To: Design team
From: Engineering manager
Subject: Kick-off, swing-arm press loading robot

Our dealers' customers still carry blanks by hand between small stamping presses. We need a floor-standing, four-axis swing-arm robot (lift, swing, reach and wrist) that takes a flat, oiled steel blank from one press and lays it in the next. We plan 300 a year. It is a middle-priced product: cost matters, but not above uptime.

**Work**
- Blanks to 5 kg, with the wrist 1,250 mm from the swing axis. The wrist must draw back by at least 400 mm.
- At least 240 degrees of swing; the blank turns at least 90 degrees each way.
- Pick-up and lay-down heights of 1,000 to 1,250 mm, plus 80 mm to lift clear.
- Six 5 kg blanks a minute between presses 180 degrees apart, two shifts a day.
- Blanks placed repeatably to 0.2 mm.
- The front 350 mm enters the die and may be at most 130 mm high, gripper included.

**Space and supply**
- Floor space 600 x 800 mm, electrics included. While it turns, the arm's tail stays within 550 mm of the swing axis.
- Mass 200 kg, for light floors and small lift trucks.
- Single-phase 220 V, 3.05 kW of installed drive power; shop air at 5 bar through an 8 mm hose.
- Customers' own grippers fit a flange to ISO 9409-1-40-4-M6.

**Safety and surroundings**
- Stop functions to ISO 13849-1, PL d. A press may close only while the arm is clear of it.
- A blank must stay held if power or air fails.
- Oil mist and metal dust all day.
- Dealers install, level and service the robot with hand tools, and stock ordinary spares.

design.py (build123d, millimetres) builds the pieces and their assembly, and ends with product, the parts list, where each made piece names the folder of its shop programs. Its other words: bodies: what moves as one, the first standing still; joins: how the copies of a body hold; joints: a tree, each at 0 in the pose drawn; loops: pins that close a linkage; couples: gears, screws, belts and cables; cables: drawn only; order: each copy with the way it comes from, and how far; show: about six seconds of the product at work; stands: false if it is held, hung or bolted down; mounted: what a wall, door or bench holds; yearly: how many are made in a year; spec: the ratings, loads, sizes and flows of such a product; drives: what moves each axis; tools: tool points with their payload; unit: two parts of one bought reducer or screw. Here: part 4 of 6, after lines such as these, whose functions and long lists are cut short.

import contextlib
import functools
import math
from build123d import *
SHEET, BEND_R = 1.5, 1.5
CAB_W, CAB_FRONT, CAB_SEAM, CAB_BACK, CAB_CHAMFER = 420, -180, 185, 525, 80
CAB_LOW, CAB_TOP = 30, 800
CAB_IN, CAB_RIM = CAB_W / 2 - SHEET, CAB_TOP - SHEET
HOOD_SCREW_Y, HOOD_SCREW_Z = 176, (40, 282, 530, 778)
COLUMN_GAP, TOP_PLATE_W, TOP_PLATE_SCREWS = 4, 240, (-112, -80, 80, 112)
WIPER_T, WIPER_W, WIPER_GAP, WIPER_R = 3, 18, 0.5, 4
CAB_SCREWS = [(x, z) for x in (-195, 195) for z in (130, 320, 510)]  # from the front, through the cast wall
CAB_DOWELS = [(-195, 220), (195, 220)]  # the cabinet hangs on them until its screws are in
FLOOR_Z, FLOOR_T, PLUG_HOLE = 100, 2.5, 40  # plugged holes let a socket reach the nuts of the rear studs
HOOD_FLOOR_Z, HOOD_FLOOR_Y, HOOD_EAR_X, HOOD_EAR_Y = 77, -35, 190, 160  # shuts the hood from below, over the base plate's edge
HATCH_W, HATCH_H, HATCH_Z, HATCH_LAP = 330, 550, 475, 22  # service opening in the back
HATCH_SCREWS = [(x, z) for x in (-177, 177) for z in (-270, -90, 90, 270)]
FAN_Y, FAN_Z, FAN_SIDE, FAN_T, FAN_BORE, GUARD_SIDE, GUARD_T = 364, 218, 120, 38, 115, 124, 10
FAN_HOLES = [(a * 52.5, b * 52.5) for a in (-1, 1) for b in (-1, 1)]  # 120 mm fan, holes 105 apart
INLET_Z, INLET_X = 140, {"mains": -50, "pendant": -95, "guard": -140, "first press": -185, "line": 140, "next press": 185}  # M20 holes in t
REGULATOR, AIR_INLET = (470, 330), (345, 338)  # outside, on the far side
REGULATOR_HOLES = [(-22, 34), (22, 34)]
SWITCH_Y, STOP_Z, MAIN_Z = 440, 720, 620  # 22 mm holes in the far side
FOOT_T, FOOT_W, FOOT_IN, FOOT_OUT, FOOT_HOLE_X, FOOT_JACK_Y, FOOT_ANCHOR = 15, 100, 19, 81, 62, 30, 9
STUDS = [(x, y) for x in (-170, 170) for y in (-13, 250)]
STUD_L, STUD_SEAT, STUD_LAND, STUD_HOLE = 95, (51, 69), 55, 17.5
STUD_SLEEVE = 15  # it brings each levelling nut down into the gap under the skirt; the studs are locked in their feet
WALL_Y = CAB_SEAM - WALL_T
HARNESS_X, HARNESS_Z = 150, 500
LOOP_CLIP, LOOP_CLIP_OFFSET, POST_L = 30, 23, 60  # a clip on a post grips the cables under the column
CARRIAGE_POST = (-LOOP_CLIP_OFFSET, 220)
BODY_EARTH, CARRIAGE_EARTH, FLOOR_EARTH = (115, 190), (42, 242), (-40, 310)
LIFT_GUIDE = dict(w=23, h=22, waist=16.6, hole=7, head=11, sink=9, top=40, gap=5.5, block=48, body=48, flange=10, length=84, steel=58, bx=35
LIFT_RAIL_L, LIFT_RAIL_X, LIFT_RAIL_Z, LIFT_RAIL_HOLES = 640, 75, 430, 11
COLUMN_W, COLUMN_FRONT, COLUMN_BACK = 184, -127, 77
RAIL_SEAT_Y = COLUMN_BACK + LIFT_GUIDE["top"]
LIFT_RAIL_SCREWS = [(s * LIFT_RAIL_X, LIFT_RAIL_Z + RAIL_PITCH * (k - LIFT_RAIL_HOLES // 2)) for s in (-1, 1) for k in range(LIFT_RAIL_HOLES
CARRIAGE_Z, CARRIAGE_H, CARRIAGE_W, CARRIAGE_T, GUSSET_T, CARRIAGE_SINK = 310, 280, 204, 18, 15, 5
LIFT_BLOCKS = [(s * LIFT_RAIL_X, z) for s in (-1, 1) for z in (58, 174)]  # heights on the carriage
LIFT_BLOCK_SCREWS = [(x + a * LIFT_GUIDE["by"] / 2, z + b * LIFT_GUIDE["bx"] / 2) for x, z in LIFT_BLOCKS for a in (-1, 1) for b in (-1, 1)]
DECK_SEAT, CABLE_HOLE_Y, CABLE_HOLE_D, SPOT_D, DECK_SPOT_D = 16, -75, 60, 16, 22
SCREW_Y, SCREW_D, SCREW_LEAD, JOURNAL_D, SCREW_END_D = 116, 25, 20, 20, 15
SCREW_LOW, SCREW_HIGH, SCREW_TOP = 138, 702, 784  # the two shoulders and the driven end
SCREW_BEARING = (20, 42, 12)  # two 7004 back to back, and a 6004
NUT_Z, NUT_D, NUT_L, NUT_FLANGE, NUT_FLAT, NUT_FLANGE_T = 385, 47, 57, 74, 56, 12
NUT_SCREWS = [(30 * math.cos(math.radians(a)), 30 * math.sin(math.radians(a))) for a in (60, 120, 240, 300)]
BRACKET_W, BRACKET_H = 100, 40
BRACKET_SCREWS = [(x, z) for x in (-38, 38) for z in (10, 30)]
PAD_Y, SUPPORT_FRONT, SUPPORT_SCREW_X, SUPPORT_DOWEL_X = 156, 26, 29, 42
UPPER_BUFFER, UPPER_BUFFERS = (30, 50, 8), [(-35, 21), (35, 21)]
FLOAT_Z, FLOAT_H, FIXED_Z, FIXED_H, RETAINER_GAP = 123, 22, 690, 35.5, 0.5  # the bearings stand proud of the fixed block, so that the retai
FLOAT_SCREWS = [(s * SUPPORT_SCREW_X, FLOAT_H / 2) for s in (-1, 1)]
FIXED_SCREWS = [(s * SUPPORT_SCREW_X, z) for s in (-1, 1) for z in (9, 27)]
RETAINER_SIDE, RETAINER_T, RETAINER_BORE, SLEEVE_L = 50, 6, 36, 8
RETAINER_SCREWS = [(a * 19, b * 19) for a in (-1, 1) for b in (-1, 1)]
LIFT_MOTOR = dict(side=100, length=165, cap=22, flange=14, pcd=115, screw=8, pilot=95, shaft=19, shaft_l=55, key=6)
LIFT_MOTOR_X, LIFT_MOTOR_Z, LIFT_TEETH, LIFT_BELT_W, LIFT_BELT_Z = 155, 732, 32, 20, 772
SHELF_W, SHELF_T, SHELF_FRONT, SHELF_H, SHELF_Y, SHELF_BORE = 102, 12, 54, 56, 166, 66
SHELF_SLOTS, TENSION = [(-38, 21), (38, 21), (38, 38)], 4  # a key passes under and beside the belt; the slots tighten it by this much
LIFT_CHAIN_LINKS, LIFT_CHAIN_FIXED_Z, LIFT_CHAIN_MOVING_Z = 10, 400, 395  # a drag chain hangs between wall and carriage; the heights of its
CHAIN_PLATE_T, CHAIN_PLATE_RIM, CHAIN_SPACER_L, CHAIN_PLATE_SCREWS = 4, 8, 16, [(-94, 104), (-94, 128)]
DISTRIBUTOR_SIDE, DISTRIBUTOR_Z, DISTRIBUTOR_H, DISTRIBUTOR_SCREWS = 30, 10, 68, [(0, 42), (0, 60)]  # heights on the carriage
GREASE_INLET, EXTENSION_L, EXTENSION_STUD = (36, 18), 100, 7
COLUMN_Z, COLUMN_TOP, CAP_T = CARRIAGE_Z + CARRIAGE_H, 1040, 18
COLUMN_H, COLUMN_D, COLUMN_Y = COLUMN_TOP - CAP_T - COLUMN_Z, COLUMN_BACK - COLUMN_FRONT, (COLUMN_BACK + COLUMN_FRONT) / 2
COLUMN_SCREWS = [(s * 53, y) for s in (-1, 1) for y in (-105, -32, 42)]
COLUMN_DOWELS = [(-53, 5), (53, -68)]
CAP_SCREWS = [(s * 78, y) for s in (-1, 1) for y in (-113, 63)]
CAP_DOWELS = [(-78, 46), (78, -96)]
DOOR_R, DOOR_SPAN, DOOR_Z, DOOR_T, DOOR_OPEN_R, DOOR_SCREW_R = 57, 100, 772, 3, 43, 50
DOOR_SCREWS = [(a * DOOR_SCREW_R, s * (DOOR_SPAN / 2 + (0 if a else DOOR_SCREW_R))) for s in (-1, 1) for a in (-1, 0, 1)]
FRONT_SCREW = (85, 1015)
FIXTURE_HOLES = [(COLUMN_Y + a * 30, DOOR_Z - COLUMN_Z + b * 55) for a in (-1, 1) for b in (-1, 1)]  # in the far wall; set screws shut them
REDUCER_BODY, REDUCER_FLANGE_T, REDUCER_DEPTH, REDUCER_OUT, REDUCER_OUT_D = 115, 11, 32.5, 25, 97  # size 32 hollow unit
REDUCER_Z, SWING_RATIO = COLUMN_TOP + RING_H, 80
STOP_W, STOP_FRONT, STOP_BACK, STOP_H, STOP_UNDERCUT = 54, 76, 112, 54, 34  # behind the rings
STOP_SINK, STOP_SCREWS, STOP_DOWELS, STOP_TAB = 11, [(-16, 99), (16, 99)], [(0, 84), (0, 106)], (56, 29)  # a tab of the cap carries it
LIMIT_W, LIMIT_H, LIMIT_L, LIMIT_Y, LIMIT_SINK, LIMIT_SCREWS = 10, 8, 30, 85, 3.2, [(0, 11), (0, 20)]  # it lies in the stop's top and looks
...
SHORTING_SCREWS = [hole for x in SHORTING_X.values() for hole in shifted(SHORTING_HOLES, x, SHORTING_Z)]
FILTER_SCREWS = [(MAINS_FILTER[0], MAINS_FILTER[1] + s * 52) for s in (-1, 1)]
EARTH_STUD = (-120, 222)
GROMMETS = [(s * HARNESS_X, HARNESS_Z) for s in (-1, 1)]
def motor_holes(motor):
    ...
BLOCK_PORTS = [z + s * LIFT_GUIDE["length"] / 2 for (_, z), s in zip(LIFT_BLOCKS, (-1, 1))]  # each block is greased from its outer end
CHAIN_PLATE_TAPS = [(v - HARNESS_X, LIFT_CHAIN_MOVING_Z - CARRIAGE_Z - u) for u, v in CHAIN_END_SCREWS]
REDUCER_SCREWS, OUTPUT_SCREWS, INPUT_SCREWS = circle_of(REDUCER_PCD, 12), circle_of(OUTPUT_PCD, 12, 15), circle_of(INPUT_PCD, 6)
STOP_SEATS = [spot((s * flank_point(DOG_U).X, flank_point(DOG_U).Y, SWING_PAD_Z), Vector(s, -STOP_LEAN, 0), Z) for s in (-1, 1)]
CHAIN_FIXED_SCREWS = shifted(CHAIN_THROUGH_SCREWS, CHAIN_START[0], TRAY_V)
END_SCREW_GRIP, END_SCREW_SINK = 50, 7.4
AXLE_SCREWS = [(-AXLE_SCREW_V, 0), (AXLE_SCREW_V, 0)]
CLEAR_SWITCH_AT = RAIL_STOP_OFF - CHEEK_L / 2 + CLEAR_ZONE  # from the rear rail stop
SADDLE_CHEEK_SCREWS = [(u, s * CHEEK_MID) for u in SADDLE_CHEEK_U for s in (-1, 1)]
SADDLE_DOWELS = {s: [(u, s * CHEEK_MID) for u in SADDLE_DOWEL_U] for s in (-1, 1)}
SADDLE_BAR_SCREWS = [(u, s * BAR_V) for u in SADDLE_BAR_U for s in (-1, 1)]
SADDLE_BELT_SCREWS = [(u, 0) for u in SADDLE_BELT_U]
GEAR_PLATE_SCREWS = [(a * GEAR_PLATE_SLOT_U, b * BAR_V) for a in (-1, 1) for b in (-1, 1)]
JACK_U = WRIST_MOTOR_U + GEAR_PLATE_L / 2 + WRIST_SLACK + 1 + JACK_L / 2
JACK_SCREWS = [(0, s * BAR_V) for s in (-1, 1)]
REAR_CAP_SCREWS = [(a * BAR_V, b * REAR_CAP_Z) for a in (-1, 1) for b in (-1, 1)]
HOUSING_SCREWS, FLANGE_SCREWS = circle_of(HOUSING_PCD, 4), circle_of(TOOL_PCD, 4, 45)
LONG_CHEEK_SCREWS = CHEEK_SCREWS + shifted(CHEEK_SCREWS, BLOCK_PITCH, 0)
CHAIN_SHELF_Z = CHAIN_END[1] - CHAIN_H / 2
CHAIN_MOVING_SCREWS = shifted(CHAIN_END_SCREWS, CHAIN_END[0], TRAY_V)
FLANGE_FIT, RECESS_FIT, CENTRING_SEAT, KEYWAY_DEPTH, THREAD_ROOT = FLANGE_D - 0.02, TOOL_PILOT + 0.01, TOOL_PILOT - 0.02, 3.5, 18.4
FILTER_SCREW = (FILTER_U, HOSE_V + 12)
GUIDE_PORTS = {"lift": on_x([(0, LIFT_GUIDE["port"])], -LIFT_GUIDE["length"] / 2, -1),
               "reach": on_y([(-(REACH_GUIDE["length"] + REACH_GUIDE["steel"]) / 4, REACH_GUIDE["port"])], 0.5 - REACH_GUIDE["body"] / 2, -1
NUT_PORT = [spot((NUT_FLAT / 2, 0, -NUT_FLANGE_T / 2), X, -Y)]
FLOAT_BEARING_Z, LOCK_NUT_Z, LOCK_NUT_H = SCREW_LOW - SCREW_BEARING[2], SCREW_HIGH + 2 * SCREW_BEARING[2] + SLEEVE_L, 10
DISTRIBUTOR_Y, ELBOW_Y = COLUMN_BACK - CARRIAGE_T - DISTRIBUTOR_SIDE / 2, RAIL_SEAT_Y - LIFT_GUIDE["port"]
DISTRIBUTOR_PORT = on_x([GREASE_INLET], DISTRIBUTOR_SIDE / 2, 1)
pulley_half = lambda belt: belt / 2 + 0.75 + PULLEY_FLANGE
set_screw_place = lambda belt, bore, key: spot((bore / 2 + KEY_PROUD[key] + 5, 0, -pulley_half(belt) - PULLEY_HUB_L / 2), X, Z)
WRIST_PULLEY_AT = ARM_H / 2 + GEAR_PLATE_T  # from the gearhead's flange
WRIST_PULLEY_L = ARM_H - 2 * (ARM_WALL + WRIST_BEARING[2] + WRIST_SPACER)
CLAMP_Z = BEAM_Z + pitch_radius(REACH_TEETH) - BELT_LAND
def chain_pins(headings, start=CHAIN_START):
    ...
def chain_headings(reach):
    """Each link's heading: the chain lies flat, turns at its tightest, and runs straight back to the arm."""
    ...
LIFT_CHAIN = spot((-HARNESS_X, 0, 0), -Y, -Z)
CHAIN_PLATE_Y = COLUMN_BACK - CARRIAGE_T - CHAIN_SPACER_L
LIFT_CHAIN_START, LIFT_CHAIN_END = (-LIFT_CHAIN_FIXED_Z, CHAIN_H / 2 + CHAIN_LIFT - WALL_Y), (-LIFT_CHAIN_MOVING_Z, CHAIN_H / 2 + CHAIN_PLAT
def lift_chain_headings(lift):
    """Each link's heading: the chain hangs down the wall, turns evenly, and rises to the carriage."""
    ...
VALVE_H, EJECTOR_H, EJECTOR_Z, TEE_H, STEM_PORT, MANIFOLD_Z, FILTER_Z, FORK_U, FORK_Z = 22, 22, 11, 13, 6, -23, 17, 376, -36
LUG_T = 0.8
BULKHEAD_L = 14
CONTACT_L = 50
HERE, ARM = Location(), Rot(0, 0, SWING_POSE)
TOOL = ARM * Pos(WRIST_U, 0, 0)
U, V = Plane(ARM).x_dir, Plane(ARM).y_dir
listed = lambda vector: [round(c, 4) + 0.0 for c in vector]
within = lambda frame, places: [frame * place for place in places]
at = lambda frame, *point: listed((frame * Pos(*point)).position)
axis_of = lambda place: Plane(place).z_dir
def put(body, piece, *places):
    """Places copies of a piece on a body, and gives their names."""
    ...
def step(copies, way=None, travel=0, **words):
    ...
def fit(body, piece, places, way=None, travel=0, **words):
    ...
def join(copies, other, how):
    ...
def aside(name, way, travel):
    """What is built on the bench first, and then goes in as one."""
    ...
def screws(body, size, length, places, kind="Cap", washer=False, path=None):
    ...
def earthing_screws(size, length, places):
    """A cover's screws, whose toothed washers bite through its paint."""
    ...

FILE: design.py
def earth_lug(body, place):
    """A ring terminal on a toothed washer; gives the place on top of it."""
    lug = place * Pos(0, 0, TOOTHED_WASHER[4][2])
    fit(body, "Toothed washer M4", place, axis_of(place), 15)
    fit(body, "Earth lug", lug, axis_of(place), 15)
    return lug * Pos(0, 0, LUG_T)


def loop_clip(body, place, posts):
    for k in range(posts):
        fit(body, "Clip post", place * Pos(0, 0, k * POST_L), axis_of(place), 15)
    fit(body, "Loop clip", place * Pos(0, 0, posts * POST_L), axis_of(place), 15)
    screws(body, 6, 10, [place * Pos(0, 0, posts * POST_L + 1)])


def bearing(name, inner_body, outer_body, place, way, travel):
    return step(put(inner_body, f"{name} inner ring", place) + put(outer_body, f"{name} outer ring", place), way, travel)


def motor(name, body, rotor_body, place, way=None, travel=0):
    return step(put(body, f"{name} case", place) + put(body, f"{name} encoder", place) + put(rotor_body, f"{name} rotor", place), way, travel)


def pulley(body, piece, place, belt, bore, key, travel=60):
    names = fit(body, piece, place, axis_of(place), travel)
    grub = place * set_screw_place(belt, bore, key)
    fit(body, "Set screw M5x5", grub, axis_of(grub), 10)
    return names


def gearhead(name, body, place):
    axis = name.lower()
    step(put(body, f"{name} gearhead case", place) + put(body, f"{name} gearhead adapter", place) + put(f"{axis} rotor", f"{name} gearhead sun", place) + put(f"{axis} pulley", f"{name} gearhead output", place))


def arm_motor(name, body, gear):
    place = gear * Pos(0, 0, -GEAR_L)
    motor("400 W motor", body, f"{name.lower()} rotor", place, -axis_of(place), 40)
    screws(body, 4, 16, within(place, on_z(motor_holes(ARM_MOTOR), -ARM_MOTOR["flange"], -1)))


def drag_chain(frame, start, end, headings, bodies, on, to, fasten=lambda: None):
    """Snaps a chain together link by link, from its fixed end; gives the places of the links and of the moving end."""
    links = [frame * Pos(u, 0, z) * Rot(0, -heading, 0) for (u, z), heading in zip(chain_pins(headings, start), headings)]
    foot, head = [frame * Pos(u, 0, z) for u, z in (start, end)]
    fit(on, "Chain fixed end", foot, axis_of(foot), 10)
    fasten()
    for body, piece, place, sense in [(body, "Chain link", link, 1) for body, link in zip(bodies, links)] + [(to, "Chain moving end", head, -1)]:
        fit(body, piece, place, Plane(place).x_dir * sense, 40)
        for pivot in within(place, [spot((0, s * CHAIN_IN / 2, 0), Y * s, X) for s in (-1, 1)]):
            fit(body, "Chain pivot", pivot, axis_of(pivot), 10)
    return links, head


def dowels(body, places, into, length=16):
    join(fit(body, f"Dowel 6x{length}", places, axis_of(places[0]), 20), into, "press")


# ---- feet and body
fit("base", "Foot", [Pos(x, y, 0) * Rot(0, 0, 0 if x > 0 else 180) for x, y in STUDS])
fit("base", "Levelling stud", on_z(STUDS, STUD_L), Z, 20)
LEVEL_Z = STUD_SEAT[0] - STUD_SLEEVE - WASHER[16][2]
fit("base", "Nut M16", on_z(STUDS, LEVEL_Z - NUT[16][1]), Z, STUD_L)
fit("base", "Washer M16", on_z(STUDS, LEVEL_Z), Z, STUD_L)
fit("base", "Stud sleeve", on_z(STUDS, STUD_SEAT[0] - STUD_SLEEVE), Z, STUD_L)
screws("base", 12, 16, on_z([(STUDS[0][0] - FOOT_HOLE_X, STUDS[0][1] - FOOT_JACK_Y)], 16))  # a jack screw, with its tip on the floor
fit("base", "Body", HERE, Z, 100)
fit("base", "Washer M16", on_z(STUDS, STUD_SEAT[1]), Z, 40)
fit("base", "Nut M16", on_z(STUDS, STUD_SEAT[1] + WASHER[16][2]), Z, 40)

# ---- lift
fit("base", "Lift rail", [spot((s * LIFT_RAIL_X, RAIL_SEAT_Y, LIFT_RAIL_Z), -Y, Z) for s in (-1, 1)], -Y, 200)
screws("base", 6, 25, on_y(LIFT_RAIL_SCREWS, RAIL_SEAT_Y - LIFT_GUIDE["h"] + LIFT_GUIDE["sink"], -1))
for (x, z), s in zip(LIFT_BLOCKS, (-1, 1, -1, 1)):
    fit("column", "Lift block", spot((x, RAIL_SEAT_Y, CARRIAGE_Z + z), -Y, Z * -s), Z, 480)
for z, s in zip(BLOCK_PORTS, (-1, 1)):
    fit("column", "Grease elbow", [spot((side * LIFT_RAIL_X, ELBOW_Y, CARRIAGE_Z + z), Z * s, X * -side) for side in (-1, 1)], Z * s, 10)
fit("base", "Lower lift buffer", BUFFER_SEATS, axis_of(BUFFER_SEATS[0]), 15)
dowels("base", on_y(SUPPORT_DOWELS, PAD_Y + 8, -1), "Body-1")
SCREW = Pos(0, SCREW_Y, 0)
with aside("lift screw", -Y, 260):
    step(put("lift screw", "Ball screw", SCREW) + put("column", "Ball nut", SCREW * Pos(0, 0, NUT_Z)))
    fit("column", "Nut bracket", SCREW * Pos(0, 0, NUT_Z), Z, 340)
    screws("column", 6, 25, within(SCREW, on_z(NUT_SCREWS, NUT_Z - NUT_FLANGE_T, -1)))
    fit("column", "Grease elbow", within(SCREW * Pos(0, 0, NUT_Z), NUT_PORT), X, 10)
    fit("column", "Upper lift buffer", within(SCREW, on_z(UPPER_BUFFERS, NUT_Z + BRACKET_H)), Z, 20)
    fit("base", "Fixed block", SCREW * Pos(0, 0, FIXED_Z), Z, 100)
    for k in range(2):
        bearing("Thrust bearing", "lift screw", "base", SCREW * Pos(0, 0, SCREW_HIGH + k * SCREW_BEARING[2]), Z, 90)
    fit("base", "Bearing retainer", SCREW * Pos(0, 0, FIXED_Z + FIXED_H + RETAINER_GAP), Z, 70)
    screws("base", 5, 16, within(SCREW, on_z(RETAINER_SCREWS, FIXED_Z + FIXED_H + RETAINER_GAP + RETAINER_T)))
    fit("lift screw", "Screw sleeve", SCREW * Pos(0, 0, LOCK_NUT_Z - SLEEVE_L), Z, 70)
    fit("lift screw", "Screw lock nut", SCREW * Pos(0, 0, LOCK_NUT_Z), Z, 60)
    pulley("lift screw", "Screw pulley", SCREW * Pos(0, 0, LIFT_BELT_Z), LIFT_BELT_W, SCREW_END_D, 5)
    bearing("Floating bearing", "lift screw", "base", SCREW * Pos(0, 0, FLOAT_BEARING_Z), -Z, 30)
    join(fit("lift screw", "Circlip", SCREW * Pos(0, 0, FLOAT_BEARING_Z - 1.2), -Z, 10), "Ball screw-1", "snap")
    fit("base", "Floating block", SCREW * Pos(0, 0, FLOAT_Z), -Z, 40)
screws("base", 8, 80, on_y(shifted(FLOAT_SCREWS, 0, FLOAT_Z) + shifted(FIXED_SCREWS, 0, FIXED_Z), SCREW_Y - SUPPORT_FRONT, -1))
LIFT_DRIVE = Pos(LIFT_MOTOR_X, SCREW_Y, LIFT_MOTOR_Z)
with aside("lift drive", -Y, 260):
    fit("base", "Lift motor bracket", LIFT_DRIVE)
    motor("Lift motor", "base", "lift rotor", LIFT_DRIVE, -Z, 70)
    screws("base", 8, 25, within(LIFT_DRIVE, on_z(motor_holes(LIFT_MOTOR), -LIFT_MOTOR["flange"], -1)))
    pulley("lift rotor", "Lift motor pulley", Pos(LIFT_MOTOR_X, SCREW_Y, LIFT_BELT_Z), LIFT_BELT_W, LIFT_MOTOR["shaft"], LIFT_MOTOR["key"])
fit("base", "Lift belt", SCREW * Pos(0, 0, LIFT_BELT_Z), in_place="wound")  # hooked over the motor's pulley, and slid down onto the screw's, which has no upper flange
screws("base", 8, 25, on_y(shifted(SHELF_SLOTS, LIFT_MOTOR_X, LIFT_MOTOR_Z), SHELF_Y - SHELF_T, -1), washer=True)
CARRIAGE_FACE = COLUMN_BACK - CARRIAGE_T
fit("column", "Lift carriage", Pos(0, 0, CARRIAGE_Z), -Y, 200)
screws("column", 6, 20, on_y(shifted(LIFT_BLOCK_SCREWS, 0, CARRIAGE_Z), CARRIAGE_FACE + CARRIAGE_SINK, -1))
screws("column", 8, 30, on_y(shifted(BRACKET_SCREWS, 0, NUT_Z), CARRIAGE_FACE + 2, -1))  # drawn tight after a run through the stroke, in which the nut finds its line
fit("column", "Grease distributor", Pos(0, 0, CARRIAGE_Z), -Y, 40)
screws("column", 5, 40, on_y(shifted(DISTRIBUTOR_SCREWS, 0, CARRIAGE_Z), CARRIAGE_FACE - DISTRIBUTOR_SIDE, -1))
EXTENSION = Pos(0, 0, CARRIAGE_Z) * DISTRIBUTOR_PORT[0]
fit("column", "Nipple extension", EXTENSION, X, 15)
fit("column", "Grease nipple", EXTENSION * Pos(0, 0, EXTENSION_L), X, 10)
fit("column", "Chain spacer", on_y(shifted(CHAIN_PLATE_SCREWS, 0, CARRIAGE_Z), CARRIAGE_FACE, -1), -Y, 20)
CHAIN_PLATE = spot((0, CHAIN_PLATE_Y, CARRIAGE_Z), -Y, X)
fit("column", "Chain plate", CHAIN_PLATE, -Y, 20)
screws("column", 6, 35, within(CHAIN_PLATE, on_z(CHAIN_PLATE_SCREWS, CHAIN_PLATE_T)))
LIFT_HEADINGS, LIFT_LINK_BODIES = lift_chain_headings(0), [f"lift link {k + 1}" for k in range(LIFT_CHAIN_LINKS - 1)] + ["column"]  # the last link never bends and counts as part of the carriage
LIFT_LINKS, LIFT_CHAIN_HEAD = drag_chain(LIFT_CHAIN, LIFT_CHAIN_START, LIFT_CHAIN_END, LIFT_HEADINGS, LIFT_LINK_BODIES, "base", "column",
                                         lambda: screws("base", 4, 50, on_y(LIFT_CHAIN_SCREWS, WALL_Y - CHAIN_H - CHAIN_LIFT, -1)))
screws("column", 4, 8, within(CHAIN_PLATE, on_z(CHAIN_PLATE_TAPS, CHAIN_PLATE_T + CHAIN_FLOOR)))
loop_clip("column", spot((CARRIAGE_POST[0], CARRIAGE_FACE, CARRIAGE_Z + CARRIAGE_POST[1]), -Y, -Z), 2)
CARRIAGE_LUG = earth_lug("column", spot((CARRIAGE_EARTH[0], CARRIAGE_FACE, CARRIAGE_Z + CARRIAGE_EARTH[1]), -Y, Z))
screws("column", 4, 8, [CARRIAGE_LUG], "Button")
dowels("column", on_z(COLUMN_DOWELS, COLUMN_Z - 8), "Lift carriage-1")
fit("column", "Column", Pos(0, 0, COLUMN_Z), Z, 220)
fit("column", "Set screw M8x8", on_x(shifted(FIXTURE_HOLES, 0, COLUMN_Z), COLUMN_W / 2, 1), X, 12)
screws("column", 8, 30, on_z(COLUMN_SCREWS, COLUMN_Z - DECK_SEAT, -1))
dowels("column", on_z(CAP_DOWELS, COLUMN_TOP - CAP_T - 8), "Column-1")

# ---- swing
REDUCER, SWING_DRIVE = Pos(0, 0, REDUCER_Z), spot((0, SWING_MOTOR_Y, SWING_MOTOR_Z), Z, -Y)
LIMIT = Pos(0, LIMIT_Y, COLUMN_TOP + STOP_H - LIMIT_H)
with aside("swing drive", Z, 180):
    fit("column", "Column cap", Pos(0, 0, COLUMN_TOP - CAP_T))
    fit("column", "Reducer ring", Pos(0, 0, COLUMN_TOP), Z, 20)
    step(put("column", "Reducer housing", REDUCER) + put("beam", "Reducer output", ARM * REDUCER) + put("swing input", "Reducer input", REDUCER), Z, 50)
    screws("column", 5, 40, on_z(REDUCER_SCREWS, REDUCER_Z + REDUCER_FLANGE_T))
    dowels("column", on_z(STOP_DOWELS, COLUMN_TOP - 8), "Column cap-1")
    with aside("swing stop", Z, 60):
        fit("column", "Swing stop", Pos(0, 0, COLUMN_TOP))
        for place in within(Pos(0, 0, COLUMN_TOP), STOP_SEATS):
            join(fit("column", "Swing buffer", place, axis_of(place), 25), "Swing stop-1", "glue")
        fit("column", "Swing limit switch", LIMIT, Z, 15)
        screws("column", 3, 10, within(LIMIT, on_z(LIMIT_SCREWS, LIMIT_H - LIMIT_SINK)))
    screws("column", 10, 60, on_z(STOP_SCREWS, COLUMN_TOP + STOP_H - STOP_SINK))
    join(fit("column", "Lead bush", Pos(*LIMIT_LEAD, COLUMN_TOP), Z, 15), "Column cap-1", "press")
    fit("swing input", "Input pulley", spot((0, 0, SWING_BELT_Z), Z, X), -Z, 20)
    screws("swing input", 4, 25, on_z(INPUT_SCREWS, SWING_BELT_Z - pulley_half(BELT_W), -1))
    with aside("swing motor", -Z, 50):
        motor("Swing motor", "column", "swing rotor", SWING_DRIVE)
        pulley("swing rotor", "Swing motor pulley", SWING_DRIVE * Pos(0, 0, SWING_BELT_Z - SWING_MOTOR_Z), BELT_W, SWING_MOTOR["shaft"], SWING_MOTOR["key"])
        fit("column", "Swing motor mount", Pos(0, SWING_MOTOR_Y, SWING_MOTOR_Z), Z, 50)
        screws("column", 5, 16, within(SWING_DRIVE, on_z(motor_holes(SWING_MOTOR), -SWING_MOTOR["flange"], -1)))
        fit("column", "Swing belt", spot((0, 0, SWING_BELT_Z), Z, -Y), in_place="wound")  # hooked over this pulley, it slides up onto the reducer's, which has no lower flange
    screws("column", 6, 55, on_z(shifted(MOUNT_SCREWS, 0, SWING_MOTOR_Y), SWING_MOTOR_Z, -1), washer=True)
screws("column", 8, 25, on_z(CAP_SCREWS, COLUMN_TOP - 9))
DOOR = spot((DOOR_T - COLUMN_W / 2, COLUMN_Y, DOOR_Z), -X, -Y)
fit("column", "Access cover", DOOR, -X, 130)
fit("column", "Countersunk screw M3x8", within(DOOR, on_z(DOOR_SCREWS, DOOR_T)), -X, 130)
screws("column", 3, 6, on_y([FRONT_SCREW], COLUMN_FRONT, -1), "Button")
with aside("hub", Z, 110):
    fit("beam", "Output hub", ARM * Pos(0, 0, HUB_Z))
    join(fit("beam", "Cable tube", ARM * Pos(0, 0, TUBE_Z), Z, 120), "Output hub-1", "snap")
    dowels("beam", within(ARM, on_z([HUB_DOWEL], SEAT_Z - 6)), "Output hub-1", 12)
with aside("seat", Z, 30):
    fit("beam", "Arm seat", ARM * Pos(0, 0, SEAT_Z))
    fit("beam", "Stop dog", ARM * Pos(DOG_U, 0, SEAT_Z), -Z, 30)
    screws("beam", 6, 20, within(ARM, on_z([(DOG_U, 0)], DECK_Z - 6.5)))
    dowels("beam", within(ARM, on_z(SEAT_DOWELS, DECK_Z - 8)), "Arm seat-1")
screws("beam", 5, 25, within(ARM, on_z(OUTPUT_SCREWS, SEAT_Z + SEAT_FLOOR - 5.5)))
GRIP = ARM * Pos(*GRIP_AT, SEAT_Z + SEAT_FLOOR)
fit("beam", "Cord grip", GRIP, Z, 40)
screws("beam", 4, 8, within(GRIP, on_z(GRIP_SCREWS, 2)), "Button")
join(fit("beam", "Seat grommet", ARM * Pos(-SEAT_L / 2, 0, SEAT_Z + SEAT_FLOOR), Z, 40), "Arm seat-1", "glue")

# ---- reach
DECK_TOP, BEAM_SIDE = DECK_Z + DECK_T, BEAM_W / 2
CLIP_BORE, CLIP_OFFSET = 13, 13
with aside("beam", Z, 30):
    fit("beam", "Beam", ARM * Pos(0, 0, BEAM_Z))
    fit("beam", "Deck", ARM * Pos(0, 0, DECK_Z), -Z, 20)
    screws("beam", 6, 16, within(ARM, on_z(BEAM_SCREWS, DECK_Z + 6.5, -1)))
    fit("beam", "Cable clip", ARM * spot((CLIP_U, -12, DECK_TOP), -Z, X), -Z, 20)
    screws("beam", 4, 10, within(ARM, on_z([(CLIP_U, -12)], DECK_TOP - 1, -1)), "Button")
screws("beam", 6, 16, within(ARM, on_z(SEAT_SCREWS, DECK_TOP - 6.5)))
for s in (-1, 1):
    fit("beam", "Reach rail", ARM * spot((REACH_RAIL_U, s * BEAM_SIDE, BEAM_Z), Y * s, X), V * s, 110)
    screws("beam", 5, 20, within(ARM, on_y([(u, BEAM_Z) for u in REACH_RAIL_SCREWS], s * (BEAM_SIDE + REACH_GUIDE["h"] - REACH_GUIDE["sink"]), s)))
for name, u, s in (("near", BLOCK_U, -1), ("trailing", BLOCK_U - BLOCK_PITCH, 1), ("far", BLOCK_U, 1)):  # run out beyond the deck, each takes the grease gun from below
    runner = ARM * spot((u, s * BEAM_SIDE, BEAM_Z), Y * s, X * -s)
    with aside(f"{name} block", U, 510):
        fit("arm", "Reach block", runner)
        fit("arm", "Grease nipple", within(runner, GUIDE_PORTS["reach"]), -Z, 10)
END_STOP = ARM * Pos(END_STOP_U, -BEAM_SIDE, BEAM_Z)
fit("beam", "End stop", END_STOP, -V, 40)
screws("beam", 5, 30, within(END_STOP, on_y([(0, 0)], 9 - END_STOP_T, -1)))
fit("beam", "End buffer", within(END_STOP, on_x([(-END_BUFFER[0], END_BUFFER[1])], END_STOP_L / 2, 1)), U, 15)
for u, turn in zip(RAIL_STOP_U, (0, 180)):
    stop = ARM * Pos(u, BEAM_SIDE, BEAM_Z) * Rot(180, 0, 0) * Rot(0, turn, 0)
    dowels("beam", within(stop, on_y(RAIL_STOP_DOWELS, 8, -1)), "Beam-1")
    fit("beam", "Rail stop", stop, V, 25)
    screws("beam", 6, 20, within(stop, on_y(RAIL_STOP_SCREWS, -RAIL_STOP_EAR, -1)))
    fit("beam", "Shock absorber", within(stop, on_x([(-ABSORBER_V, 0)], RAIL_STOP_L / 2 + ABSORBER_PROUD, 1)), -Plane(stop).x_dir, 70)
    fit("beam", "Absorber nut", within(stop, on_x([(-ABSORBER_V, 0)], -RAIL_STOP_L / 2, -1)), -Plane(stop).x_dir, 40)
SWITCH_PLATE = ARM * spot((RAIL_STOP_U[0], BEAM_SIDE + RAIL_STOP_T, BEAM_Z), Y, X)
CLEAR_SWITCH_U, CLEAR_SWITCH_END = RAIL_STOP_U[0] + CLEAR_SWITCH_AT, CHEEK_V + LONG_CHEEK_T + CLEAR_SWITCH_GAP + CLEAR_SWITCH_L
with aside("arm-clear switch", V, 30):
    fit("beam", "Switch plate", SWITCH_PLATE)
    fit("beam", "Arm-clear switch", within(ARM, on_y([(CLEAR_SWITCH_U, BEAM_Z)], CLEAR_SWITCH_END, 1)), V, 20)
    for z, s in ((0, -1), (SWITCH_PLATE_T, 1)):
        fit("beam", "Thin nut M12x1", within(SWITCH_PLATE, on_z([(CLEAR_SWITCH_AT, 0)], z, s)), V * s, CLEAR_SWITCH_L)
PLATE_UPPER_SEAT, PLATE_LOWER_SEAT = within(SWITCH_PLATE, on_z(SWITCH_PLATE_SCREWS, SWITCH_PLATE_T))
LEAD_CLIP = PLATE_LOWER_SEAT * Rot(0, 0, 90)
fit("beam", "Lead clip", LEAD_CLIP, V, 15)
screws("beam", 4, 12, [PLATE_UPPER_SEAT, PLATE_LOWER_SEAT * Pos(0, 0, 1)])
REACH_GEAR = ARM * spot((DRIVE_U, -BEAM_SIDE, BEAM_Z), Y, -X)
fit("beam", "Drive housing", ARM * Pos(DRIVE_U, 0, BEAM_Z), -U, 30)
screws("beam", 4, 60, within(ARM, on_x(shifted(BEAM_END_SCREWS, 0, BEAM_Z), BEAM_REAR - END_SCREW_GRIP, -1)))
with aside("reach drive", -V, 50):
    gearhead("Reach", "beam", REACH_GEAR)
    pulley("reach pulley", "Reach pulley", REACH_GEAR * Pos(0, 0, BEAM_SIDE), BELT_W, GEAR_SHAFT, 5)
    arm_motor("Reach", "beam", REACH_GEAR)
screws("beam", 5, 60, within(REACH_GEAR, on_z(motor_holes(ARM_MOTOR), BEAM_W)))
IDLER, IDLER_HALF = ARM * spot((IDLER_U, 0, BEAM_Z), Y, X), pulley_half(BELT_W)
with aside("idler housing", U, 30):
    fit("beam", "Idler housing", ARM * Pos(BEAM_FRONT, 0, BEAM_Z))
    with aside("idler", -U, 70):
        fit("idler", "Idler pulley", IDLER)
        bearing("Idler bearing", "beam", "idler", IDLER * Pos(0, 0, -IDLER_HALF), -V, 15)
        fit("beam", "Idler sleeve", IDLER * Pos(0, 0, IDLER_BEARING[2] - IDLER_HALF), V, 20)
        bearing("Idler bearing", "beam", "idler", IDLER * Pos(0, 0, IDLER_HALF - IDLER_BEARING[2]), V, 15)
    fit("beam", "Idler spacer", [IDLER * Pos(0, 0, z) for z in (-IDLER_HALF - IDLER_SPACER, IDLER_HALF)], -U, 60)
    fit("beam", "Idler axle", IDLER, -V, 60)
    screws("beam", 5, 35, within(ARM, on_x(shifted(AXLE_SCREWS, 0, BEAM_Z), BEAM_FRONT + IDLER_HOUSING_L - 5, 1)))
screws("beam", 4, 60, within(ARM, on_x(shifted(BEAM_END_SCREWS, 0, BEAM_Z), BEAM_FRONT + END_SCREW_GRIP, 1)))
SADDLE = ARM * Pos(BLOCK_U, 0, SADDLE_Z)
fit("arm", "Belt clamp", ARM * Pos(BLOCK_U, 0, CLAMP_Z), Z, 40)
fit("beam", "Reach belt", ARM * spot((DRIVE_U, 0, BEAM_Z), Y, X), in_place="threaded")  # an open length whose two ends meet in the clamp; drawn closed
fit("arm", "Belt block", SADDLE, Z, 30)
screws("arm", 4, 25, within(SADDLE, on_z(CLAMP_SCREWS, -4.5)))

for s, piece, holes in ((-1, "Cheek", CHEEK_SCREWS), (1, "Long cheek", LONG_CHEEK_SCREWS)):
    cheek = ARM * spot((BLOCK_U, s * CHEEK_V, BEAM_Z), Y * s, X * -s)
    with aside(piece.lower(), V * s, 80):
        fit("arm", piece, cheek)
        dowels("arm", within(SADDLE, on_z(SADDLE_DOWELS[s], -6)), f"{piece}-1", 12)
    screws("arm", 6, 16, within(cheek, on_z(holes, CHEEK_T - 6)))

# ---- upper arm and wrist
ON_ARM, WRIST_GEAR = ARM * Pos(0, 0, ARM_TOP), ARM * spot((WRIST_MOTOR_U, 0, ARM_TOP + GEAR_PLATE_T), -Z, Y)
ARM_FLOOR, ARM_ROOF = ARM_Z + ARM_WALL, ARM_TOP - ARM_WALL
with aside("upper arm", Z, 30):
    fit("arm", "Upper arm", ARM * Pos(0, 0, ARM_MID))
    fit("arm", "Arm bar", [ARM * Pos(0, s * BAR_V, ARM_MID) for s in (-1, 1)], -U, BAR_L + 10)
    for s in (-1, 1):
        screws("arm", 3, 10, within(ARM, on_y([(u, ARM_MID) for u in BAR_SCREW_U], s * ARM_W / 2, s)), "Button")
    fit("arm", "Saddle", SADDLE, -Z, 20)
    screws("arm", 6, 20, within(SADDLE, on_z(SADDLE_BAR_SCREWS, 6.5, -1)))
    fit("arm", "Wrist housing", TOOL * spot((0, 0, ARM_FLOOR), Z, X), path=[listed(Z * 4), listed(U * 90)])
    screws("arm", 4, 10, within(TOOL, on_z(HOUSING_SCREWS, ARM_Z, -1)), "Button")
    fit("arm", "Wrist housing", TOOL * spot((0, 0, ARM_ROOF), -Z, X), path=[listed(Z * -4), listed(U * 90)])
    screws("arm", 4, 10, within(TOOL, on_z(HOUSING_SCREWS, ARM_TOP)))
    fit("tool", "Spindle pulley", TOOL * Pos(0, 0, ARM_MID), U, 90)
    fit("arm", "Wrist belt", TOOL * spot((0, 0, ARM_MID), Z, -X), in_place="threaded")  # endless: it goes down the tube round its pulley, before the spindle
    with aside("spindle", -Z, 70):
        fit("tool", "Wrist spindle", TOOL * Pos(0, 0, FLANGE_Z))
        bearing("Wrist bearing", "tool", "arm", TOOL * Pos(0, 0, ARM_FLOOR), Z, 60)
        fit("tool", "Lower wrist spacer", TOOL * Pos(0, 0, ARM_FLOOR + WRIST_BEARING[2]), Z, 50)
        fit("tool", "Spindle key", TOOL * Pos(WRIST_BEARING[0] / 2 - KEYWAY_DEPTH, 0, KEY_Z), U, 10)
    fit("tool", "Upper wrist spacer", TOOL * Pos(0, 0, ARM_MID + WRIST_PULLEY_L / 2), Z, 30)
    bearing("Wrist bearing", "tool", "arm", TOOL * Pos(0, 0, ARM_ROOF - WRIST_BEARING[2]), Z, 30)
    fit("tool", "Spindle shim", TOOL * Pos(0, 0, SPINDLE_THREAD_Z), Z, 15)
    fit("tool", "Spindle lock nut", TOOL * Pos(0, 0, SPINDLE_THREAD_Z + 1), Z, 15)
    join(fit("tool", "Spindle bush", TOOL * Pos(0, 0, SPINDLE_TOP), Z, 15), "Wrist spindle-1", "press")
    WRIST_STOP = TOOL * Pos(0, 0, ARM_Z - WRIST_STOP_T)
    with aside("wrist stop", -Z, 20):
        fit("arm", "Wrist stop", WRIST_STOP)
        dowels("arm", within(WRIST_STOP, on_z(WRIST_STOP_DOWELS, 0)), "Wrist stop-1", 12)
        for s in (-1, 1):
            pad = WRIST_STOP * Rot(0, 0, s * WRIST_STOP_AT) * Pos(WRIST_DOG_U, s * (WRIST_DOG_D + WRIST_PAD_L) / 2, 0)
            join(fit("arm", "Wrist pad", pad, Plane(pad).y_dir * -s, 10), "Wrist stop-1", "glue")
    screws("arm", 4, 10, within(WRIST_STOP, on_z(WRIST_STOP_SCREWS, 2.5, -1)), "Button")
    with aside("wrist drive", Z, 50):
        gearhead("Wrist", "arm", WRIST_GEAR)
        fit("arm", "Gearhead plate", ON_ARM * Pos(WRIST_MOTOR_U, 0, 0), -Z, 50)
        screws("arm", 5, 12, within(WRIST_GEAR, on_z(motor_holes(ARM_MOTOR), GEAR_PLATE_T - 5.5)))
        fit("wrist pulley", "Wrist pulley", WRIST_GEAR * Pos(0, 0, WRIST_PULLEY_AT), -Z, 40)
        fit("wrist pulley", "Shaft end washer", WRIST_GEAR * Pos(0, 0, WRIST_HUB_END), -Z, 10)
        screws("wrist pulley", 5, 12, [WRIST_GEAR * Pos(0, 0, WRIST_HUB_END + END_WASHER[2])], "Button")
        arm_motor("Wrist", "arm", WRIST_GEAR)
    screws("arm", 5, 25, within(ON_ARM, on_z(shifted(GEAR_PLATE_SCREWS, WRIST_MOTOR_U, 0), GEAR_PLATE_T)))
    fit("arm", "Jack block", ON_ARM * Pos(JACK_U, 0, 0), Z, 20)
    screws("arm", 5, 20, within(ON_ARM, on_z(shifted(JACK_SCREWS, JACK_U, 0), GEAR_PLATE_T - 5.5)))
    fit("arm", "Set screw M5x30", within(ON_ARM, on_x([(0, GEAR_PLATE_T / 2)], WRIST_MOTOR_U + GEAR_PLATE_L / 2 + JACK_SCREW_L, 1)), U, JACK_SCREW_L + 5)
    join(fit("arm", "Arm plug", ARM * spot((WRIST_MOTOR_U, 0, ARM_Z), -Z, X), -Z, 10), "Upper arm-1", "snap")
    join(fit("arm", "Tube plug", ARM * spot((ARM_TIP, 0, ARM_MID), X, Y), U, 20), "Upper arm-1", "press")
    fit("arm", "Rear cap", ARM * spot((ARM_REAR, 0, ARM_MID), -X, Y), -U, 20)
    screws("arm", 4, 12, within(ARM, on_x(shifted(REAR_CAP_SCREWS, 0, ARM_MID), ARM_REAR - REAR_CAP_T, -1)), "Button")
screws("arm", 5, 16, within(SADDLE, on_z(SADDLE_CHEEK_SCREWS, SADDLE_T - 5.5)))
fit("arm", "Cap screw M5x16", within(SADDLE, on_z(SADDLE_BELT_SCREWS, SADDLE_T - 5.5)), Z, 80)

# ---- air on the arm, box and drag chain
fit("arm", "Vacuum valve", ON_ARM * Pos(VALVE_U, VALVE_V, 0), Z, 20)
fit("arm", "Junction block", ON_ARM * Pos(JUNCTION_U, JUNCTION_V, 0), Z, 40)
step(put("arm", "Ejector", ON_ARM * Pos(EJECTOR_U, EJECTOR_V, 0)) + put("arm", "Ejector silencer", ON_ARM * Pos(EJECTOR_U, EJECTOR_V, 0)), Z, 20)
screws("arm", 3, 25, within(ON_ARM, on_z(ARM_FITTINGS["valve"], VALVE_H) + on_z(ARM_FITTINGS["ejector"], EJECTOR_H)))
fit("arm", "Vacuum switch", ON_ARM * Pos(GAUGE_U, GAUGE_V, 0), Z, 30)
screws("arm", 3, 6, within(ON_ARM, on_z(ARM_FITTINGS["junction"], 3) + on_z(ARM_FITTINGS["gauge"], 2)), "Button")
fit("arm", "Hose tee", ON_ARM * Pos(TEE_U, 0, 0), Z, 20)
screws("arm", 3, 16, within(ON_ARM, on_z(ARM_FITTINGS["tee"], TEE_H)))
BOX = ON_ARM * Pos(ARM_REAR, 0, 0)
with aside("box", Z, 100):
    fit("arm", "Valve box", BOX)
    join(fit("arm", "Box grommet", BOX * spot((BOX_HOLE[0], SHEET - ARM_W / 2, BOX_HOLE[1]), -Y, X), -V, 10), "Valve box-1", "snap")
    for piece, (v, z, _) in (("Box grommet", PLUG_EXIT), ("Lead grommet", HOSE_EXIT)):
        join(fit("arm", piece, within(BOX, on_x([(v, z)], BOX_L - SHEET, 1)), U, 10), "Valve box-1", "snap")
    join(fit("arm", "Clinch nut M5", within(BOX, on_y(shifted(LID_SCREWS, BOX_L / 2, LID_Z), ARM_W / 2, -1)), -V, 10), "Valve box-1", "press")
screws("arm", 4, 12, within(ARM, on_y([(u, ARM_MID + BOX_SCREW_Z) for u in BOX_SCREW_U], ARM_W / 2 + SHEET, 1)), "Button")
LID = BOX * spot((BOX_L / 2, ARM_W / 2 + SHEET, LID_Z), Y, -X)
fit("arm", "Box lid", LID, V, 10)
screws("arm", 5, 8, within(LID, on_z(LID_SCREWS, SHEET)), "Button")
fit("beam", "Chain tray", ARM * Pos(0, TRAY_V, DECK_TOP), -V, 80)
screws("beam", 4, 10, within(ARM, on_z([(u, TRAY_V) for u in TRAY_SCREWS], DECK_TOP + SHEET)), "Button")
HEADINGS = chain_headings(0)
LINK_BODIES = ["beam" if k < CHAIN_RESTING else f"link {k + 1}" for k in range(CHAIN_LINKS)]  # the first links never leave the tray and count as part of the beam
with aside("drag chain", Z, 240):
    LINKS, CHAIN_HEAD = drag_chain(ARM * Pos(0, TRAY_V, 0), CHAIN_START, CHAIN_END, HEADINGS, LINK_BODIES, "beam", "arm")
fit("arm", "Chain bracket", ARM * Pos(CHAIN_BRACKET_MID, -ARM_W / 2, CHAIN_SHELF_Z), -V, 100)
screws("arm", 5, 16, within(ARM, on_y([(u, ARM_MID) for u in CHAIN_BRACKET_U], -ARM_W / 2 - CHAIN_BRACKET_T, -1)))
screws("beam", 4, 45, within(ARM, on_z(CHAIN_FIXED_SCREWS, CHAIN_START[1] + CHAIN_H / 2)))
fit("beam", "Nylon nut M4", within(ARM, on_z(CHAIN_FIXED_SCREWS[::2], DECK_TOP, -1)), -Z, 15)
screws("arm", 4, 8, within(ARM, on_z(CHAIN_MOVING_SCREWS, CHAIN_SHELF_Z + CHAIN_FLOOR)))
CONDUIT = [(CHAIN_END[0] - 70, TRAY_V, CHAIN_END[1]), (ARM_REAR + BOX_HOLE[0], TRAY_V, ARM_TOP + BOX_HOLE[1])]  # the leads' run from the chain to the box
CONDUIT_WAY = (Vector(CONDUIT[1]) - Vector(CONDUIT[0])).normalized()
fit("arm", "Cable tie", ARM * spot(Vector(CONDUIT[0]) + CONDUIT_WAY * TIE_AT, Y.cross(CONDUIT_WAY), CONDUIT_WAY), in_place="tied")

# ---- tool
UNDER_TOOL, ON_TOOL = TOOL * Pos(0, 0, TOOL_Z), TOOL * Pos(0, 0, TOOL_Z + TOOL_T)
with aside("wrist plate", -Z, 20):
    fit("tool", "Wrist plate", ON_TOOL)
    join(fit("tool", "Centring ring", ON_TOOL, Z, 20), "Wrist plate-1", "press")
    join(fit("tool", "Spindle bush", ON_TOOL * Rot(180, 0, 0), -Z, 15), "Centring ring-1", "press")
    dowels("tool", within(ON_TOOL, on_z([(TOOL_PCD / 2, 0)], 0)), "Wrist plate-1", 12)
screws("tool", 6, 12, within(ON_TOOL, on_z(FLANGE_SCREWS, 0, -1)))
with aside("gripper", -Z, 60):
    fit("tool", "Tool plate", UNDER_TOOL)
    join(fit("tool", "Snap bush", ON_TOOL * Pos(HOSE_HOLE_U, HOSE_V, 0), Z, 15), "Tool plate-1", "snap")
    step(put("tool", "Manifold", UNDER_TOOL) + put("tool", "Manifold fork", UNDER_TOOL), -Z, 20)
    screws("tool", 4, 12, within(ON_TOOL, on_z([(u, 0) for u in RAIL_POSTS], 0)))
    fit("tool", "Vacuum filter", ON_TOOL * Pos(FILTER_U, HOSE_V, 0), Z, 20)
    fit("tool", "Hose cleat", ON_TOOL * Pos(TIE_U, HOSE_V - 9, 0), Z, 20)
    screws("tool", 3, 8, within(ON_TOOL, on_z([FILTER_SCREW], 3) + on_z([(TIE_U, HOSE_V - 9)], 2)), "Button")
    for place in within(UNDER_TOOL, on_z(STEMS, 0)):
        step(put("tool", "Cup stem", place) + put("tool", "Suction cup", place), -Z, 50)
    fit("tool", "Thin nut M10x1", within(ON_TOOL, on_z(STEMS, 0)), Z, 40)
screws("tool", 5, 12, within(UNDER_TOOL, on_z(TOOL_SCREWS, 0, -1)))

# ---- electrical plate
PANEL = spot((0, CAB_SEAM + PANEL_GAP, 0), Y, -X)
ON_PANEL = PANEL * Pos(0, 0, PANEL_T)
BOARD = PANEL * Pos(*BOARD_AT, STANDOFF_H)
DIN_Z = [z for _, z, _ in DIN_RAILS.values()]
module_place = lambda name, k=0: ON_PANEL * Pos(MODULES[name][0] - k * (MODULES[name][2] + MODULE_GAP), DIN_Z[MODULES[name][1]], 0)
BODY_LUG = earth_lug("base", spot((BODY_EARTH[0], CAB_SEAM, BODY_EARTH[1]), Y, -Z))
screws("base", 4, 8, [BODY_LUG], "Button")
fit("base", "Plate spacer", on_y(PANEL_SCREWS, CAB_SEAM, 1), Y, 20)
with aside("electrical plate", Y, 120):
    fit("base", "Electrical plate", PANEL)
    join(fit("base", "Standoff M3x10", within(PANEL, on_z(shifted(BOARD_HOLES, *BOARD_AT), 0)), -Y, 15), "Electrical plate-1", "press")
    for piece, place in zip(("Plate grommet", "Harness gland"), within(PANEL, on_z(GROMMETS, 0))):
        join(fit("base", piece, place, Y, 10), "Electrical plate-1", "snap")
    fit("base", "Interface board", BOARD, Y, 10)
    screws("base", 3, 6, within(BOARD, on_z(BOARD_HOLES, BOARD_T)), "Button")
    rails = [fit("base", piece, ON_PANEL * Pos(x, z, 0), Y, 20)[0] for piece, (x, z, _) in DIN_RAILS.items()]
    screws("base", 4, 6, within(ON_PANEL, on_z(DIN_SCREWS, 1)), "Button")
    for name in MODULES:
        for k in range(MODULE_COUNT.get(name, 1)):
            join(fit("base", name, module_place(name, k), Y, 130), rails[MODULES[name][1]], "snap")
    for name, (x, _, _) in DRIVES.items():
        fit("base", f"{name.capitalize()} servo drive", ON_PANEL * Pos(x, DRIVE_Z, 0), Y, 200)
    fit("base", "Braking resistor", ON_PANEL * Pos(RESISTOR_X, DRIVE_Z, 0), Y, 200)
    fit("base", "Dynamic brake resistor", [ON_PANEL * Pos(x, SHORTING_Z, 0) for x in SHORTING_X.values()], Y, 200)
    fit("base", "Mains filter", ON_PANEL * Pos(*MAINS_FILTER, 0), Y, 200)
    screws("base", 4, 6, within(ON_PANEL, on_z(DRIVE_SCREWS + FILTER_SCREWS + SHORTING_SCREWS, 2)), "Button")
    PLATE_LUG = earth_lug("base", ON_PANEL * Pos(*EARTH_STUD, 0) * Rot(0, 0, -90))
    screws("base", 4, 6, [PLATE_LUG], "Button")
screws("base", 6, 25, within(ON_PANEL, on_z(PANEL_SCREWS, 0)))

# ---- cabinet and hood
CABINET, TRANSFORMER = Pos(0, CAB_SEAM, 0), Pos(*TRANSFORMER_AT, FLOOR_Z + FLOOR_T)
FAN, GUARD = spot((-CAB_IN, FAN_Y, FAN_Z), X, Y), spot((-CAB_W / 2, FAN_Y, FAN_Z), -X, Y)
HATCH = spot((0, CAB_BACK, HATCH_Z), Y, -X)
AIR_UNIT = spot((CAB_W / 2, *REGULATOR), X, Y)
dowels("base", on_y(CAB_DOWELS, CAB_SEAM - 10, 1), "Body-1")
with aside("cabinet", Y, 360):
    fit("base", "Cabinet shell", CABINET)
    join(fit("base", "Clinch nut M5", within(HATCH, on_z(HATCH_SCREWS, -SHEET, -1)), -Y, 10), "Cabinet shell-1", "press")
    join(fit("base", "Clinch nut M5", on_y(CAB_SCREWS, CAB_SEAM + SHEET, 1), Y, 10), "Cabinet shell-1", "press")
    with aside("floor", -Z, 80):
        join(fit("base", "Cabinet floor", CABINET * Pos(0, 0, FLOOR_Z)), "Cabinet shell-1", "weld")
        join(fit("base", "Clinch nut M5", within(TRANSFORMER, on_z(TRANSFORMER_SCREWS, -FLOOR_T, -1)), -Z, 10), "Cabinet floor-1", "press")
    join(fit("base", "Cabinet roof", CABINET * Pos(0, 0, CAB_RIM), Z, 10), "Cabinet shell-1", "weld")
    screws("base", 4, 10, on_z([FLOOR_EARTH], FLOOR_Z, -1), "Button")
    FLOOR_LUG = earth_lug("base", spot((*FLOOR_EARTH, FLOOR_Z + FLOOR_T), Z, -Y))
    fit("base", "Nylon nut M4", FLOOR_LUG, Z, 15)
    fit("base", "Transformer", TRANSFORMER, -Y, 330)
    screws("base", 5, 10, within(TRANSFORMER, on_z(TRANSFORMER_SCREWS, 3)), "Button", path=[[0, 0, 200], [0, -330, 0]])
    fit("base", "Fan", FAN, X, 60)
    step(put("base", "Fan guard", GUARD) + put("base", "Filter mat", GUARD), -X, 20)
    screws("base", 4, 50, within(GUARD, on_z(FAN_HOLES, GUARD_T / 2)))
    fit("base", "Nylon nut M4", within(FAN, on_z(FAN_HOLES, FAN_T)), X, 15)
    for name, x in INLET_X.items():
        fit("base", "Mains inlet" if name == "mains" else "Signal socket", on_y([(x, INLET_Z)], CAB_BACK, 1), Y, 20)
        fit("base", "Bulkhead nut", on_y([(x, INLET_Z)], CAB_BACK - SHEET, -1), path=[[0, -16, 0], [0, 0, 200], [-math.copysign(20, x), 0, 0], [0, -340, 0]])
    fit("base", "Air inlet", on_x([AIR_INLET], CAB_W / 2, 1), X, 20)
    fit("base", "Bulkhead nut", on_x([AIR_INLET], CAB_IN, -1), path=[[-30, 0, 0], [0, -200, 0]])
    fit("base", "Air regulator", AIR_UNIT, X, 20)
    screws("base", 4, 10, within(AIR_UNIT, on_z(REGULATOR_HOLES, 2)), "Button")
    fit("base", "Nylon nut M4", within(AIR_UNIT, on_z(REGULATOR_HOLES, -SHEET, -1)), path=[[-40, 0, 0], [0, -330, 0]])
    fit("base", "Stop button", on_x([(SWITCH_Y, STOP_Z)], CAB_W / 2, 1), X, 20)
    fit("base", "Main switch", on_x([(SWITCH_Y, MAIN_Z)], CAB_W / 2, 1), X, 20)
    for piece, z in (("Stop contacts", STOP_Z), ("Switch contacts", MAIN_Z)):
        fit("base", piece, on_x([(SWITCH_Y, z)], CAB_IN, -1), path=[[-60, 0, 0], [0, -300, 0]])
screws("base", 5, 25, on_y(CAB_SCREWS, WALL_Y, -1))
for x, y in STUDS[1::2]:  # through the service opening, once the robot stands level
    join(fit("base", "Floor plug", Pos(x, y, FLOOR_Z + FLOOR_T), path=[[0, 0, 20], [-x, 0, 0], [0, 90, 0], [0, 0, 200], [0, 220, 0]]), "Cabinet floor-1", "snap")
fit("base", "Service cover", HATCH, Y, 20)
earthing_screws(5, 8, within(HATCH, on_z(HATCH_SCREWS, SHEET)))
with aside("hood", -Y, 400):
    fit("base", "Hood", Pos(0, 0, CAB_LOW))
    join(fit("base", "Hood top", Pos(0, 0, CAB_RIM), Z, 10), "Hood-1", "weld")
    join(fit("base", "Hood floor", Pos(0, 0, HOOD_FLOOR_Z), -Z, 60), "Hood-1", "weld")
    join(fit("base", "Wiper", Pos(0, 0, CAB_RIM - WIPER_T), Y, 340), "Hood top-1", "glue")
screws("base", 5, 12, on_x([(HOOD_SCREW_Y, z) for z in HOOD_SCREW_Z], -CAB_W / 2, -1), "Button")
earthing_screws(5, 12, on_x([(HOOD_SCREW_Y, z) for z in HOOD_SCREW_Z], CAB_W / 2, 1))
join(fit("base", "Hood plug", on_x([GREASE_HATCH], CAB_W / 2, 1), X, 10), "Hood-1", "snap")
fit("base", "Top plate", Pos(0, 0, CAB_RIM), Z, 30)
earthing_screws(4, 10, on_z([(x, HOOD_SCREW_Y) for x in TOP_PLATE_SCREWS], CAB_TOP))


# ================================================================ cables and hoses
CABLES = []


def rounded(body, frame, corners, r):
    """Points and directions along straight runs that are joined by bends of radius r."""
    points = [(frame * Pos(*c)).position for c in corners]
    ways = [(b - a).normalized() for a, b in zip(points, points[1:])]
    path = [(body, points[0], ways[0])]
    for corner, before, after in zip(points[1:], ways, ways[1:]):
        tangent = r * math.tan(math.radians(before.get_angle(after)) / 2)
        path += [(body, corner - before * tangent, before), (body, corner + after * tangent, after)]
    return path + [(body, points[-1], ways[-1])]


def beside(path, offset):
    """The way of one lead in a bundle: offset turns with each bend of the path."""
    lead, last = [], path[0][2]
    for body, point, way in path:
        if last.cross(way).length > 1e-6:
            offset = offset.rotate(Axis((0, 0, 0), last.cross(way)), last.get_angle(way))
        lead.append((body, point + offset, way))
        last = way
    return lead


def cable(d, path, finish="black rubber"):
    apart = [p for p, q in zip(path, path[1:]) if (p[1] - q[1]).length > 1] + path[-1:]
    CABLES.append({"d": d, "finish": finish, "through": [[body, listed(point), listed(way)] for body, point, way in apart]})


def onward(path, body, frame, corners, r, run=25):
    """Carries a lead on from the end of path, straight at first and then round the corners."""
    _, point, way = path[-1]
    own = lambda p: tuple((frame.inverse() * Pos(p)).position)
    return path + rounded(body, frame, [own(point), own(point + way * run), *corners], r)[1:]


PANEL_FACE, DRIVE_LOW = CAB_SEAM + PANEL_GAP + PANEL_T, DRIVE_Z - DRIVE_H / 2
RISER_Y, CROSSING_Z, RISER_Z = CARRIAGE_FACE - 2 * POST_L - LOOP_CLIP / 2 - 1, 492, 528
through_links = lambda bodies, links: [(body, Vector(at(link, CHAIN_PITCH / 2, 0, 0)), Plane(link).x_dir) for body, link in zip(bodies, links)]
SEAT_RUN_Z = SEAT_Z + SEAT_FLOOR + BUNDLE_Z
drive_socket = lambda name, k: (-DRIVES[name][0] + 7 - 14 * k, PANEL_FACE + 120 - 15 * k, DRIVE_LOW)
DOWN_Y, UP_Y = -LIFT_CHAIN_START[1], -LIFT_CHAIN_END[1]
LOOP = (rounded("base", HERE, [(-HARNESS_X, 225, HARNESS_Z), (-HARNESS_X, DOWN_Y, HARNESS_Z), (-HARNESS_X, DOWN_Y, LIFT_CHAIN_FIXED_Z + 20)], 35) + through_links(LIFT_LINK_BODIES, LIFT_LINKS)
        + rounded("column", HERE, [(-HARNESS_X, UP_Y, LIFT_CHAIN_MOVING_Z + 20), (-HARNESS_X, UP_Y, CROSSING_Z), (-HARNESS_X, RISER_Y - 12, CROSSING_Z), (0, RISER_Y, CROSSING_Z), (0, RISER_Y, RISER_Z)], 35))
RISER = LOOP + rounded("column", HERE, [(0, RISER_Y, RISER_Z), (0, RISER_Y, COLUMN_Z + 60), (0, -30, COLUMN_Z + 120)], 60)[1:]
TO_SEAT = (RISER + rounded("column", HERE, [(0, -15, COLUMN_Z + 140), (0, 0, COLUMN_Z + 160), (0, 0, COLUMN_Z + 290)], 60)[1:]
           + rounded("beam", ARM, [(0, 0, TUBE_Z - TUBE_L), (0, 0, SEAT_RUN_Z), (-SEAT_L / 2, 0, SEAT_RUN_Z)], 30))
TO_BOX = (TO_SEAT + rounded("beam", ARM, [(-SEAT_L / 2, 0, SEAT_RUN_Z), (-110, 0, SEAT_RUN_Z), (-168, -24, 1100), (-228, -62, 1126), (-212, TRAY_V, CHAIN_START[1]), (CHAIN_START[0], TRAY_V, CHAIN_START[1])], 24)[1:]
          + through_links(LINK_BODIES, LINKS)[CHAIN_RESTING - 1:]
          + rounded("arm", ARM, [(CHAIN_END[0] - 20, TRAY_V, CHAIN_END[1]), *CONDUIT, (ARM_REAR + BOX_HOLE[0], 5 - ARM_W / 2, ARM_TOP + BOX_HOLE[1])], 30))
REACH_MOTOR_AT, WRIST_MOTOR_AT = REACH_GEAR * Pos(0, 0, -GEAR_L), WRIST_GEAR * Pos(0, 0, -GEAR_L)


def harness(source, path, v, z):
    """A lead from its corners in the cabinet on through the bundle, in which it leaves the seat v and z off the middle."""
    offset = beside(TO_SEAT[::-1], V * v + Z * z)[-1][1] - TO_SEAT[0][1]
    x0, y0, z0 = TO_SEAT[0][1] + offset
    return rounded("base", HERE, [*source, (*source[-1][:2], z0), (x0, y0 + 35, z0), (x0, y0, z0)], 21)[:-1] + beside(path, offset)


def terminal(name, row, x=0, k=0):
    """A point on a module's upper (1) or lower (-1) terminals."""
    h, depth = MODULES[name][3:]
    return at(module_place(name, k), x, row * (h / 2 - 7), depth - 12)


def wire(d, a, b, y, finish="grey plastic"):
    """A lead that leaves a toward the back, crosses at y, and returns to b."""
    cable(d, rounded("base", HERE, [a, (a[0], y, a[2]), (b[0], y, b[2]), b], 3.4 * d), finish)


drive_power = lambda name, z: at(ON_PANEL, DRIVES[name][0] - DRIVES[name][1] / 2 + 11, DRIVE_Z + z, DRIVES[name][2] + 10)
drive_bus = lambda name, z: at(ON_PANEL, DRIVES[name][0] + DRIVES[name][1] / 2 - 9.5, DRIVE_Z + z, DRIVES[name][2] + 6)
board_plug = lambda name: at(BOARD, *BOARD_PLUGS[name], BOARD_T + PLUG_H)
switch_pole = lambda z, y: (CAB_IN - CONTACT_L, SWITCH_Y + y, z)
inlet = lambda name: (INLET_X[name], CAB_BACK - BULKHEAD_L, INLET_Z)
on_arm = lambda corners, r=20: rounded("arm", ON_ARM, corners, r)
on_tool = lambda corners, r=19: rounded("tool", UNDER_TOOL, corners, r)
TRANSFORMER_TOP, WIRE_Y, EXIT_U = FLOOR_Z + FLOOR_T + TRANSFORMER_H, 325, ARM_REAR + BOX_L

# mains and control wiring in the cabinet
cable(8, rounded("base", HERE, [inlet("mains"), (INLET_X["mains"], 470, INLET_Z), (INLET_X["mains"], 450, MAIN_Z), switch_pole(MAIN_Z, 10)], 30))
BREAKER_IN, BREAKER_OUT, FILTER_IN = terminal("Breaker", 1), terminal("Breaker", -1), at(ON_PANEL, MAINS_FILTER[0], MAINS_FILTER[1] - 35, 45)
over_transformer = lambda x, z: (x, TRANSFORMER_AT[1], TRANSFORMER_TOP + z)
cable(8, rounded("base", HERE, [switch_pole(MAIN_Z, -10), (110, SWITCH_Y - 10, MAIN_Z), (110, SWITCH_Y - 10, 480), (BREAKER_IN[0], WIRE_Y + 20, BREAKER_IN[2]), BREAKER_IN], 30))
cable(6, rounded("base", HERE, [BREAKER_OUT, (BREAKER_OUT[0], WIRE_Y + 30, BREAKER_OUT[2]), over_transformer(-30, 35), over_transformer(30, 35), over_transformer(30, 0)], 21))
cable(6, rounded("base", HERE, [over_transformer(110, 0), over_transformer(110, 55), over_transformer(-60, 55), (FILTER_IN[0], WIRE_Y, FILTER_IN[2]), FILTER_IN], 21))
wire(4, at(ON_PANEL, MAINS_FILTER[0] + 10, MAINS_FILTER[1] + 35, 45), terminal("Control breaker", 1), WIRE_Y - 30)
